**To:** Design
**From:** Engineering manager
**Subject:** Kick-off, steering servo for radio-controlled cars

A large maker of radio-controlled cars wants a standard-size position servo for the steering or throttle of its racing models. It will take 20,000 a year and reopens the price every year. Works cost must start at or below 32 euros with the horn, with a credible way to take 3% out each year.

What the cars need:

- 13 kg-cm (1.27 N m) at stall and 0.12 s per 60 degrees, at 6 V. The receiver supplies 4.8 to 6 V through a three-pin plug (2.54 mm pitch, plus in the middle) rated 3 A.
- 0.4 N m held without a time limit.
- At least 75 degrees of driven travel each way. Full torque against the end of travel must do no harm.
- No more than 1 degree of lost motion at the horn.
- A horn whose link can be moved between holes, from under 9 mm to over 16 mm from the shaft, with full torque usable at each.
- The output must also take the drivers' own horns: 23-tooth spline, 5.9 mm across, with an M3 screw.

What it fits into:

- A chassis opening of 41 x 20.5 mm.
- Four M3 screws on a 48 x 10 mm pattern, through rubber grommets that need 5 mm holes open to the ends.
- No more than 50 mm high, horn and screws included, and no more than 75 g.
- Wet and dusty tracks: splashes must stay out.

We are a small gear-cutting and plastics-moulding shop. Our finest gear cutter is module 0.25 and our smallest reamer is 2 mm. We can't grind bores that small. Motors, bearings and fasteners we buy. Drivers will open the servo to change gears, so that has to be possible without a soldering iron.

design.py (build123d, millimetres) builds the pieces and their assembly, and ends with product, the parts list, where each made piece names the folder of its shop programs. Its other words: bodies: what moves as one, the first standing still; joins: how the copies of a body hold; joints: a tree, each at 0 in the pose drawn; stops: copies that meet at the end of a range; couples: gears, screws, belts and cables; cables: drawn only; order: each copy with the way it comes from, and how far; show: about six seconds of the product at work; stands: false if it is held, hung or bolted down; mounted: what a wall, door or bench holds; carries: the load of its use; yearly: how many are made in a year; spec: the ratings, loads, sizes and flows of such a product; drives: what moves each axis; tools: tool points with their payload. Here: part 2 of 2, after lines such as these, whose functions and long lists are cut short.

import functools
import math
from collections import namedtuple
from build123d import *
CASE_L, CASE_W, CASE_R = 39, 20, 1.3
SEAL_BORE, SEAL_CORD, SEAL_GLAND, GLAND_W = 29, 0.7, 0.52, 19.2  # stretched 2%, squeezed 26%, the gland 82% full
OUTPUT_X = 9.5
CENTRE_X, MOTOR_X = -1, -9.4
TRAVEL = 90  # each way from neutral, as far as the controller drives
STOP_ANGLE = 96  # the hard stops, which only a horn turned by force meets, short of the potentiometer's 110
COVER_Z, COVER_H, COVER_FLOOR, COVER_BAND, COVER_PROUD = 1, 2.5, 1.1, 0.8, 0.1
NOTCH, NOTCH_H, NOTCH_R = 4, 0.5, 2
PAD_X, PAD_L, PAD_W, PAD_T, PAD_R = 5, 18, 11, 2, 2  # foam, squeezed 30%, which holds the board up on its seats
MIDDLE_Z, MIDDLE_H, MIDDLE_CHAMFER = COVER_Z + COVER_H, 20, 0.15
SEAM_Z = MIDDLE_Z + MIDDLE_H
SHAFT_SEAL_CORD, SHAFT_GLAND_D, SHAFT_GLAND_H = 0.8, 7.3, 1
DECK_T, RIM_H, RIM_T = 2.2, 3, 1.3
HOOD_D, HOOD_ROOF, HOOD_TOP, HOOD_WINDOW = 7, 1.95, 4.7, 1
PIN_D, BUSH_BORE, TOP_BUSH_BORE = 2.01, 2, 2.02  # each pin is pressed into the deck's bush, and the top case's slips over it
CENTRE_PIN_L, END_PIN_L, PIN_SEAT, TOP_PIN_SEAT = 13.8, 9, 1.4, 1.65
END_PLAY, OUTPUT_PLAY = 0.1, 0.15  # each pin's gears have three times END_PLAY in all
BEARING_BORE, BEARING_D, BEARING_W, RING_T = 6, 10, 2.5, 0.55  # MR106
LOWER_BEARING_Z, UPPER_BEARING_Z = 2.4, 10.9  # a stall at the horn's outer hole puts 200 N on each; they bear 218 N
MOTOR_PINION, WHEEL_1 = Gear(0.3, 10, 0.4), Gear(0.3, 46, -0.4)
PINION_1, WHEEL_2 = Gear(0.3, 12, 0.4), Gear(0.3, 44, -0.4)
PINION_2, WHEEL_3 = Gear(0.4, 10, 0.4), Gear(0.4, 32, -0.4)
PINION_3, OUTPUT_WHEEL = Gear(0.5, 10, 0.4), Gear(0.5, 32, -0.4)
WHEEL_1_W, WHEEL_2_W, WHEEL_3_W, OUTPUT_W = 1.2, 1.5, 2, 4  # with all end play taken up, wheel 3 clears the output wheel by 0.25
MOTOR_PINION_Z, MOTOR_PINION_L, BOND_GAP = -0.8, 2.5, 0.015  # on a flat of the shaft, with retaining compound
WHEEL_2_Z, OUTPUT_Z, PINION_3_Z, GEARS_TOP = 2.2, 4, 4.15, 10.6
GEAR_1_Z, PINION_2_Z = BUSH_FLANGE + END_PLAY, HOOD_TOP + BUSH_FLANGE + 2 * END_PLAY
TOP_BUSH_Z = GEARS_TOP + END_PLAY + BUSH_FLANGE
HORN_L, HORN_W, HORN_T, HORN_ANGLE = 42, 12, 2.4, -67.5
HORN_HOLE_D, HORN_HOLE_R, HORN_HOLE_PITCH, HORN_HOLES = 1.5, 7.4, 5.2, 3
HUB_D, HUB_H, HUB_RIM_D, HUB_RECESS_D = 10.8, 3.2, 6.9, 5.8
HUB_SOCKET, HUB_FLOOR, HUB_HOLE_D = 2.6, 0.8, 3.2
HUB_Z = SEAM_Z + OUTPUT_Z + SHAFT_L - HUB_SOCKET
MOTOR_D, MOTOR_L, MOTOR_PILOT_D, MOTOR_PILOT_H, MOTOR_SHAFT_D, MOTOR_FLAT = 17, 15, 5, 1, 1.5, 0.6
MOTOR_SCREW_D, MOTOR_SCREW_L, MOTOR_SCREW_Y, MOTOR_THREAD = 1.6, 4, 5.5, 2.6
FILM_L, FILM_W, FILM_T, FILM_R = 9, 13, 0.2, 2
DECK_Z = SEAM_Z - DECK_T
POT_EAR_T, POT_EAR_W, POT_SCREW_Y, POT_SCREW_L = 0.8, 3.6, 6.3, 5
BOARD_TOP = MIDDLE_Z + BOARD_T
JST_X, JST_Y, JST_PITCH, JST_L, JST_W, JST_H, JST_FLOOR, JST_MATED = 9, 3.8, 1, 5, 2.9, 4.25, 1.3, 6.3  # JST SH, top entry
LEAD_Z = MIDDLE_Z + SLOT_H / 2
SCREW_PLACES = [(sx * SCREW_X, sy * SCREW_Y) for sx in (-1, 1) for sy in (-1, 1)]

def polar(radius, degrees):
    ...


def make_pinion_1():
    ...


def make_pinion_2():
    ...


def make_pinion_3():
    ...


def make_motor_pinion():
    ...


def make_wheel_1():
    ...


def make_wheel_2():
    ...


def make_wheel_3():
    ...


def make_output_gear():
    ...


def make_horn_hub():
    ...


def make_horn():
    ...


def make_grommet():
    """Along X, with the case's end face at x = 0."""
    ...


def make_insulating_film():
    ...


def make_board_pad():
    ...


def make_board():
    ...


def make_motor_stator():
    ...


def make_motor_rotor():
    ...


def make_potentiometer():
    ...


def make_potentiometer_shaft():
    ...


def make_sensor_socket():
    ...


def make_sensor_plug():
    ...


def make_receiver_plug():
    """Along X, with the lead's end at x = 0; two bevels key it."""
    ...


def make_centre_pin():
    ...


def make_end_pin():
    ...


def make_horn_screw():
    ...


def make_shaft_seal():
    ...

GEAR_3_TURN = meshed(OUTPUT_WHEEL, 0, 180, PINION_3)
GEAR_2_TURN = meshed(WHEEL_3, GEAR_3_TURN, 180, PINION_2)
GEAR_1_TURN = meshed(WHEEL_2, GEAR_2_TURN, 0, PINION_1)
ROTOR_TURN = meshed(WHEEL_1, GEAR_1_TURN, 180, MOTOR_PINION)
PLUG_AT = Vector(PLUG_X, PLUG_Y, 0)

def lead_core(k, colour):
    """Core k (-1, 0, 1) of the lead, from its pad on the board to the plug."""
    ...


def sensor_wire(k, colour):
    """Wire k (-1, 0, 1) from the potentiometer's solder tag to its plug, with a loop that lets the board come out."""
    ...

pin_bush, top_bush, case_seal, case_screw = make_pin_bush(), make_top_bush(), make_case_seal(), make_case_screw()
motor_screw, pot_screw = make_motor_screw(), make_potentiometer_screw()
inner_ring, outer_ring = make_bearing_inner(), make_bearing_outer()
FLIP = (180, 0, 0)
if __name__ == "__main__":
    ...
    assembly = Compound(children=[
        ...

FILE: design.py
        Location((0, 0, MIDDLE_Z - SEAL_GLAND / 2)) * case_seal,  # Case seal-2
        *[Location((x, y, COVER_Z + NOTCH_H), FLIP) * case_screw for x, y in SCREW_PLACES],  # Case screw
        Location((CENTRE_X, 0, SEAM_Z)) * pin_bush,  # Pin bush-1
        Location((MOTOR_X, 0, SEAM_Z + HOOD_TOP)) * pin_bush,  # Pin bush-2
        Location((CENTRE_X, 0, SEAM_Z + TOP_BUSH_Z), FLIP) * top_bush,  # Top bush-1
        Location((MOTOR_X, 0, SEAM_Z + TOP_BUSH_Z), FLIP) * top_bush,  # Top bush-2
        Location((CENTRE_X, 0, SEAM_Z - PIN_SEAT)) * make_centre_pin(),  # Centre pin-1
        Location((MOTOR_X, 0, SEAM_Z + HOOD_TOP - PIN_SEAT)) * make_end_pin(),  # End pin-1
        Location((MOTOR_X, 0, DECK_Z)) * make_motor_stator(),  # Motor stator-1
        Location((MOTOR_X, 0, DECK_Z), ROTOR_TURN) * make_motor_rotor(),  # Motor rotor-1
        *[Location((MOTOR_X, side * MOTOR_SCREW_Y, SEAM_Z)) * motor_screw for side in (-1, 1)],  # Motor screw
        Location((MOTOR_X + 1, 0, DECK_Z - MOTOR_L - FILM_T)) * make_insulating_film(),  # Insulating film-1
        Location((MOTOR_X, 0, SEAM_Z + MOTOR_PINION_Z), ROTOR_TURN) * make_motor_pinion(),  # Motor pinion-1
        Location((CENTRE_X, 0, SEAM_Z + GEAR_1_Z), GEAR_1_TURN) * make_wheel_1(),  # Wheel 1-1
        Location((CENTRE_X, 0, SEAM_Z + GEAR_1_Z), GEAR_1_TURN) * make_pinion_1(),  # Pinion 1-1
        Location((MOTOR_X, 0, SEAM_Z + WHEEL_2_Z), GEAR_2_TURN) * make_wheel_2(),  # Wheel 2-1
        Location((MOTOR_X, 0, SEAM_Z + PINION_2_Z), GEAR_2_TURN) * make_pinion_2(),  # Pinion 2-1
        Location((CENTRE_X, 0, SEAM_Z + GEARS_TOP - WHEEL_3_W), GEAR_3_TURN) * make_wheel_3(),  # Wheel 3-1
        Location((CENTRE_X, 0, SEAM_Z + GEARS_TOP), (180, 0, -GEAR_3_TURN)) * make_pinion_3(),  # Pinion 3-1
        Location((OUTPUT_X, 0, SEAM_Z + OUTPUT_Z)) * make_output_gear(),  # Output gear-1
        Location((OUTPUT_X, 0, SEAM_Z + LOWER_BEARING_Z)) * inner_ring,  # Bearing inner-1
        Location((OUTPUT_X, 0, SEAM_Z + LOWER_BEARING_Z)) * outer_ring,  # Bearing outer-1
        Location((OUTPUT_X, 0, SEAM_Z + UPPER_BEARING_Z)) * inner_ring,  # Bearing inner-2
        Location((OUTPUT_X, 0, SEAM_Z + UPPER_BEARING_Z)) * outer_ring,  # Bearing outer-2
        Location((OUTPUT_X, 0, SEAM_Z + UPPER_BEARING_Z + BEARING_W + SHAFT_GLAND_H - SHAFT_SEAL_CORD / 2)) * make_shaft_seal(),  # Shaft seal-1
        Location((OUTPUT_X, 0, HUB_Z)) * make_horn_hub(),  # Horn hub-1
        Location((OUTPUT_X, 0, HUB_Z), HORN_ANGLE) * make_horn(),  # Horn-1
        Location((OUTPUT_X, 0, HUB_Z + HUB_SOCKET + HUB_FLOOR), 20) * make_horn_screw(),  # Horn screw-1
        Location((OUTPUT_X, 0, DECK_Z)) * make_potentiometer(),  # Potentiometer-1
        Location((OUTPUT_X, 0, DECK_Z)) * make_potentiometer_shaft(),  # Potentiometer shaft-1
        *[Location((OUTPUT_X, side * POT_SCREW_Y, DECK_Z - POT_EAR_T), FLIP) * pot_screw for side in (-1, 1)],  # Potentiometer screw
        Location((0, 0, MIDDLE_Z)) * make_board(),  # Board-1
        Location((PAD_X, 0, COVER_Z + COVER_FLOOR)) * make_board_pad(),  # Board pad-1
        Location((JST_X, JST_Y, BOARD_TOP)) * make_sensor_socket(),  # Sensor socket-1
        Location((JST_X, JST_Y, BOARD_TOP)) * make_sensor_plug(),  # Sensor plug-1
        Location((CASE_L / 2, 0, LEAD_Z)) * make_grommet(),  # Grommet-1
        Location(PLUG_AT, 180) * make_receiver_plug(),  # Receiver plug-1
    ])

ABOVE, BELOW = [0, 0, 1], [0, 0, -1]
MOTOR = "brushless servo motor 17 x 15, 6 V 3 A, 11.5 mN m at stall, 14400 rpm, with three Hall sensors and solder pins"
POTENTIOMETER = "potentiometer 5 kOhm, conductive plastic, 220 degrees, 3 mm flatted and slit shaft"
BEARING = "ball bearing MR106 6x10x2.5, radial clearance MC4"
REACH = HORN_HOLE_R + (HORN_HOLES - 1) * HORN_HOLE_PITCH
HORN_TIP = list(Vector(OUTPUT_X, 0, HUB_Z + HUB_H + HORN_T) + Vector(*polar(REACH, HORN_ANGLE)))
STALL_TORQUE = 1.27  # N m, as servos are rated: 11.5 mN m at the motor, 173:1, and 65% efficiency with the grease at a friction of 0.15
STEADY_TORQUE = 0.4  # N m without a time limit: 0.9 A and 1.6 W, which the middle case sheds
HORN_PULL = round(1000 * STALL_TORQUE / REACH)  # N on a link in the outer hole


def shaft(name, x, z):
    return {"name": name, "type": "hinge", "on": "case", "moves": name, "at": [x, 0, SEAM_Z + z], "axis": ABOVE}


def mesh(follows, drive, pinion, wheel, between):
    return {"follows": follows, "drive": drive, "ratio": -wheel.teeth / pinion.teeth, "between": between}


def put(*copies, way=ABOVE, travel=25):
    return {"put": list(copies), "from": way, "travel": travel}


product = {
    "name": "Brushless RC servo, standard size, 13 kg-cm",
    "yearly": 20000,
    "pieces": {
        "Top case": {"folder": "top_case", "material": "PA6-GF30", "finish": "#2c2b31 plastic"},
        "Middle case": {"folder": "middle_case", "material": "aluminium 6063-T6", "finish": "black anodised"},
        "Bottom cover": {"folder": "bottom_cover", "material": "PA6-GF30", "finish": "#2c2b31 plastic"},
        "Gear deck": {"folder": "gear_deck", "material": "PA6-GF30", "finish": "black plastic"},
        "Label": {"folder": "label", "material": "PET", "finish": "black plastic"},
        "Insulating film": {"folder": "insulating_film", "material": "PET", "finish": "white plastic"},
        "Board pad": {"folder": "board_pad", "material": "foam", "finish": "black rubber"},
        "Horn": {"folder": "horn", "material": "PA6-GF30", "finish": "#1e1d20 plastic"},
        "Horn hub": {"folder": "horn_hub", "material": "brass C360", "finish": "brass"},
        "Output gear": {"folder": "output_gear", "material": "stainless steel 420", "finish": "steel"},
        "Wheel 1": {"folder": "wheel_1", "material": "aluminium 7075-T6", "finish": "aluminium"},
        "Wheel 2": {"folder": "wheel_2", "material": "case-hardening steel 16MnCr5", "finish": "steel"},
        "Wheel 3": {"folder": "wheel_3", "material": "case-hardening steel 16MnCr5", "finish": "steel"},
        "Pinion 1": {"folder": "pinion_1", "material": "case-hardening steel 16MnCr5", "finish": "steel"},
        "Pinion 2": {"folder": "pinion_2", "material": "case-hardening steel 16MnCr5", "finish": "steel"},
        "Pinion 3": {"folder": "pinion_3", "material": "case-hardening steel 16MnCr5", "finish": "steel"},
        "Motor pinion": {"folder": "motor_pinion", "material": "brass C360", "finish": "brass"},
        "Pin bush": {"folder": "pin_bush", "material": "brass C360", "finish": "brass"},
        "Top bush": {"folder": "top_bush", "material": "brass C360", "finish": "brass"},
        "Grommet": {"folder": "grommet", "material": "rubber NBR", "finish": "black rubber"},
        "Board": {"folder": "board", "material": "FR4", "finish": "green plastic"},
        "Motor stator": {"bought": MOTOR, "material": "steel", "finish": "steel", "grams": 15,
                         "threads": [{"male": False, "d": MOTOR_SCREW_D, "pitch": 0.35, "from": [0, y, 0], "to": [0, y, -MOTOR_THREAD]} for y in (-MOTOR_SCREW_Y, MOTOR_SCREW_Y)]},
        "Motor rotor": {"bought": MOTOR, "material": "steel", "finish": "steel", "grams": 3},
        "Potentiometer": {"bought": POTENTIOMETER, "material": "PBT-GF30", "finish": "black plastic", "grams": 1.2},
        "Potentiometer shaft": {"bought": POTENTIOMETER, "material": "acetal (POM)", "finish": "black plastic", "grams": 0.2},
        "Bearing outer": {"bought": BEARING, "material": "bearing steel 100Cr6", "finish": "steel", "grams": 0.4},
        "Bearing inner": {"bought": BEARING, "material": "bearing steel 100Cr6", "finish": "steel", "grams": 0.2},
        "Centre pin": {"bought": f"hardened and ground straight pin {PIN_D} x {CENTRE_PIN_L}", "material": "bearing steel 100Cr6", "finish": "steel", "grams": 0.35},
        "End pin": {"bought": f"hardened and ground straight pin {PIN_D} x {END_PIN_L}", "material": "bearing steel 100Cr6", "finish": "steel", "grams": 0.25},
        "Case screw": {"bought": "TAPPING 1.7x29", "finish": "steel"},
        "Horn screw": {"bought": "ISO7045 M3x6", "finish": "blackened steel"},
        "Motor screw": {"bought": "ISO7045 M1.6x4"},
        "Potentiometer screw": {"bought": "TAPPING 1.7x5"},
        "Shaft seal": {"bought": "ORING 6x0.8", "material": "rubber NBR"},
        "Case seal": {"bought": f"O-ring {SEAL_BORE} x {SEAL_CORD} NBR", "material": "rubber NBR", "finish": "black rubber", "grams": 0.04},
        "Sensor socket": {"bought": "socket JST BM03B-SRSS-TB, 3 pins, 1 A", "material": "PA6", "finish": "white plastic", "grams": 0.1},
        "Sensor plug": {"bought": "plug JST SHR-03V-S-B, 3 pins, 1 A", "material": "PBT-GF30", "finish": "white plastic", "grams": 0.05},
        "Receiver plug": {"bought": "servo plug, Z type, 3 pins at 2.54 mm, 3 A", "material": "PA6", "finish": "black plastic", "grams": 0.6},
    },
    "bodies": {
        "case": ["Middle case-1"],
        "output": ["Output gear-1", "Bearing outer-1", "Bearing inner-2", "Potentiometer shaft-1", "Horn hub-1", "Horn-1", "Horn screw-1"],
        "gear 3": ["Wheel 3-1", "Pinion 3-1"],
        "gear 2": ["Wheel 2-1", "Pinion 2-1"],
        "gear 1": ["Wheel 1-1", "Pinion 1-1"],
        "rotor": ["Motor rotor-1", "Motor pinion-1"],
    },
    "joins": [
        *[[f"Pinion {k}-1", f"Wheel {k}-1", "press"] for k in (1, 2, 3)],
        ["Motor pinion-1", "Motor rotor-1", "glue"],
        *[[f"Pin bush-{k}", "Gear deck-1", "press"] for k in (1, 2)],
        *[[f"Top bush-{k}", "Top case-1", "press"] for k in (1, 2)],
        ["Centre pin-1", "Pin bush-1", "press"],
        ["End pin-1", "Pin bush-2", "press"],
        ["Gear deck-1", "Top case-1", "press"],
        ["Potentiometer shaft-1", "Output gear-1", "press"],
        ["Bearing outer-1", "Output gear-1", "glue"],
        ["Bearing outer-2", "Top case-1", "press"],
        ["Horn screw-1", "Output gear-1", "glue"],  # removable thread locker, here and on the motor's screws
        *[[f"Motor screw-{k}", "Motor stator-1", "glue"] for k in (1, 2)],
        ["Horn-1", "Horn hub-1", "overmould"],
        ["Label-1", "Top case-1", "glue"],
        ["Insulating film-1", "Motor stator-1", "glue"],
        ["Board pad-1", "Bottom cover-1", "glue"],
        ["Board-1", "Motor stator-1", "solder"],
        ["Sensor socket-1", "Board-1", "solder"],
        ["Sensor plug-1", "Sensor socket-1", "press"],
    ],
    "joints": [
        {**shaft("output", OUTPUT_X, UPPER_BEARING_Z), "range": [-TRAVEL, TRAVEL]},
        shaft("gear 3", CENTRE_X, PINION_3_Z),
        shaft("gear 2", MOTOR_X, PINION_2_Z),
        shaft("gear 1", CENTRE_X, GEAR_1_Z),
        shaft("rotor", MOTOR_X, -DECK_T),
    ],
    "stops": [{"joint": "output", "at": at, "between": ["Output gear-1", "Top case-1"]} for at in (-STOP_ANGLE, STOP_ANGLE)],
    "couples": [
        mesh("gear 3", "output", PINION_3, OUTPUT_WHEEL, ["Pinion 3-1", "Output gear-1"]),
        mesh("gear 2", "gear 3", PINION_2, WHEEL_3, ["Pinion 2-1", "Wheel 3-1"]),
        mesh("gear 1", "gear 2", PINION_1, WHEEL_2, ["Pinion 1-1", "Wheel 2-1"]),
        mesh("rotor", "gear 1", MOTOR_PINION, WHEEL_1, ["Motor pinion-1", "Wheel 1-1"]),
    ],
    "drives": [{"joint": "output", "by": ["Motor stator-1", "Motor rotor-1"], "rated": STEADY_TORQUE, "peak": STALL_TORQUE, "speed": 500, "brake": False}],
    "tools": [{"on": "Horn-1", "at": HORN_TIP, "payload_kg": round(HORN_PULL / 9.81, 1)}],  # a link's pull at stall, not a carried weight
    "carries": [{"on": ["Horn-1"], "newtons": HORN_PULL, "way": [*polar(1, HORN_ANGLE + 90), 0]}],
    # Rails: VBAT, 4.8 to 6 V and 3 A at stall, from the receiver through the red and black cores of the 22 AWG lead;
    #   +3V3, 30 mA, from the regulator U2, for the controller U1, the Hall sensors and the potentiometer.
    # Motor: bridge Q1 to Q3 (12 A) with the gate drivers Q7 to Q9, and Q4 to Q6 (5 A, fully on at U1's 3.3 V), through its three phase pins in the board.
    # Hall sensors: three inputs of U1, through the motor's five sensor pins.
    # Potentiometer: analogue input of U1, through three wires and the keyed plug J2.
    # Command pulse: timer input of U1, through the blue core. There is no brake or stop button: the receiver's switch cuts VBAT.
    # Overload: two analogue inputs of U1 read the bridge's shunt R13, and the thermistor R15, which heat paste ties to the motor's back.
    # A stall makes 18 W: U1 sums the current's heat over time, holds 0.9 A once the winding is hot and stops at 80 C on the thermistor;
    #   its watchdog resets it if it hangs, and R4 to R6 then hold the bridge off. The firmware is left out
    "cables": [
        *[lead_core(k, colour) for k, colour in ((-1, "black"), (0, "red"), (1, "blue"))],
        *[sensor_wire(k, colour) for k, colour in ((-1, "black"), (0, "white"), (1, "red"))],
    ],
    "order": [
        *[{"group": f"gear {k}", "steps": [{"put": [f"Wheel {k}-1"]}, put(f"Pinion {k}-1", way=way)]} for k, way in ((1, ABOVE), (2, ABOVE), (3, BELOW))],
        {"group": "motor", "steps": [{"put": ["Motor stator-1", "Motor rotor-1"]}, put("Motor pinion-1"), put("Insulating film-1", way=BELOW)]},
        {"group": "output", "steps": [{"put": ["Output gear-1"]}, put("Bearing outer-1", "Bearing inner-1", way=BELOW)]},
        {"group": "top", "steps": [{"put": ["Top case-1"]}, put("Shaft seal-1", way=BELOW), put("Bearing outer-2", "Bearing inner-2", way=BELOW),
                                   put("Top bush-1", "Top bush-2", way=BELOW), put("Label-1")]},
        {"group": "board", "steps": [{"put": ["Board-1"]}, put("Sensor socket-1"), put("Sensor plug-1")]},  # the plug hangs on the potentiometer's wires, and is mated just before the board goes in
        {"group": "cover", "steps": [{"put": ["Bottom cover-1"]}, put("Case seal-2"), put("Board pad-1")]},
        {"group": "horn", "steps": [{"put": ["Horn hub-1"]}, put("Horn-1")]},  # the horn is moulded round its hub, not put on
        {"put": ["Gear deck-1"]},
        put("Pin bush-1", "Pin bush-2"),
        {"put": ["@gear 1"], "path": [[0, 0, 2 * END_PLAY], [0, 8, 0], [0, 0, 15]]},  # greased, over the deck's edge and in under the hood
        put("Centre pin-1", "End pin-1"),
        put("@motor", way=BELOW),
        put("Motor screw-1", "Motor screw-2"),
        put("Potentiometer-1", "Potentiometer shaft-1", way=BELOW, travel=35),
        put("Potentiometer screw-1", "Potentiometer screw-2", way=BELOW),
        put("Middle case-1", way=BELOW),
        put("@gear 2"),  # each gear goes in with grease in its bore and on its teeth
        put("@output"),
        put("@gear 3"),
        put("Case seal-1"),  # stretched over the deck, which it then hugs
        put("@top"),
        put("@board", way=BELOW),  # soldered to the motor as it lies on its four seats
        put("Grommet-1", way=BELOW),
        put("@cover", way=BELOW),
        put(*[f"Case screw-{k}" for k in range(1, 5)], way=BELOW, travel=35),  # 120 N each, 23 MPa under the head
        put("@horn"),
        put("Horn screw-1"),
        put("Receiver plug-1", way=[0, 1, 0]),  # it comes crimped on the lead, which is threaded through the grommet and soldered before the board goes in
    ],
    "show": [
        {"move": {"output": 60}, "seconds": 1},
        {"move": {"output": -60}, "seconds": 1.5},
        {"move": {"output": TRAVEL}, "seconds": 1.5},
        {"move": {"output": -TRAVEL}, "seconds": 1.5},
        {"move": {"output": 0}, "seconds": 1},
    ],
    "stands": False,
    "mounted": ["Top case-1"],  # by its flanges; the chassis has the screws and rubber grommets
    "spec": {
        "grams": 64,
        "volts": 6,
        "loads": [{"joint": "output", "newton_metres": STALL_TORQUE}],
    },
}
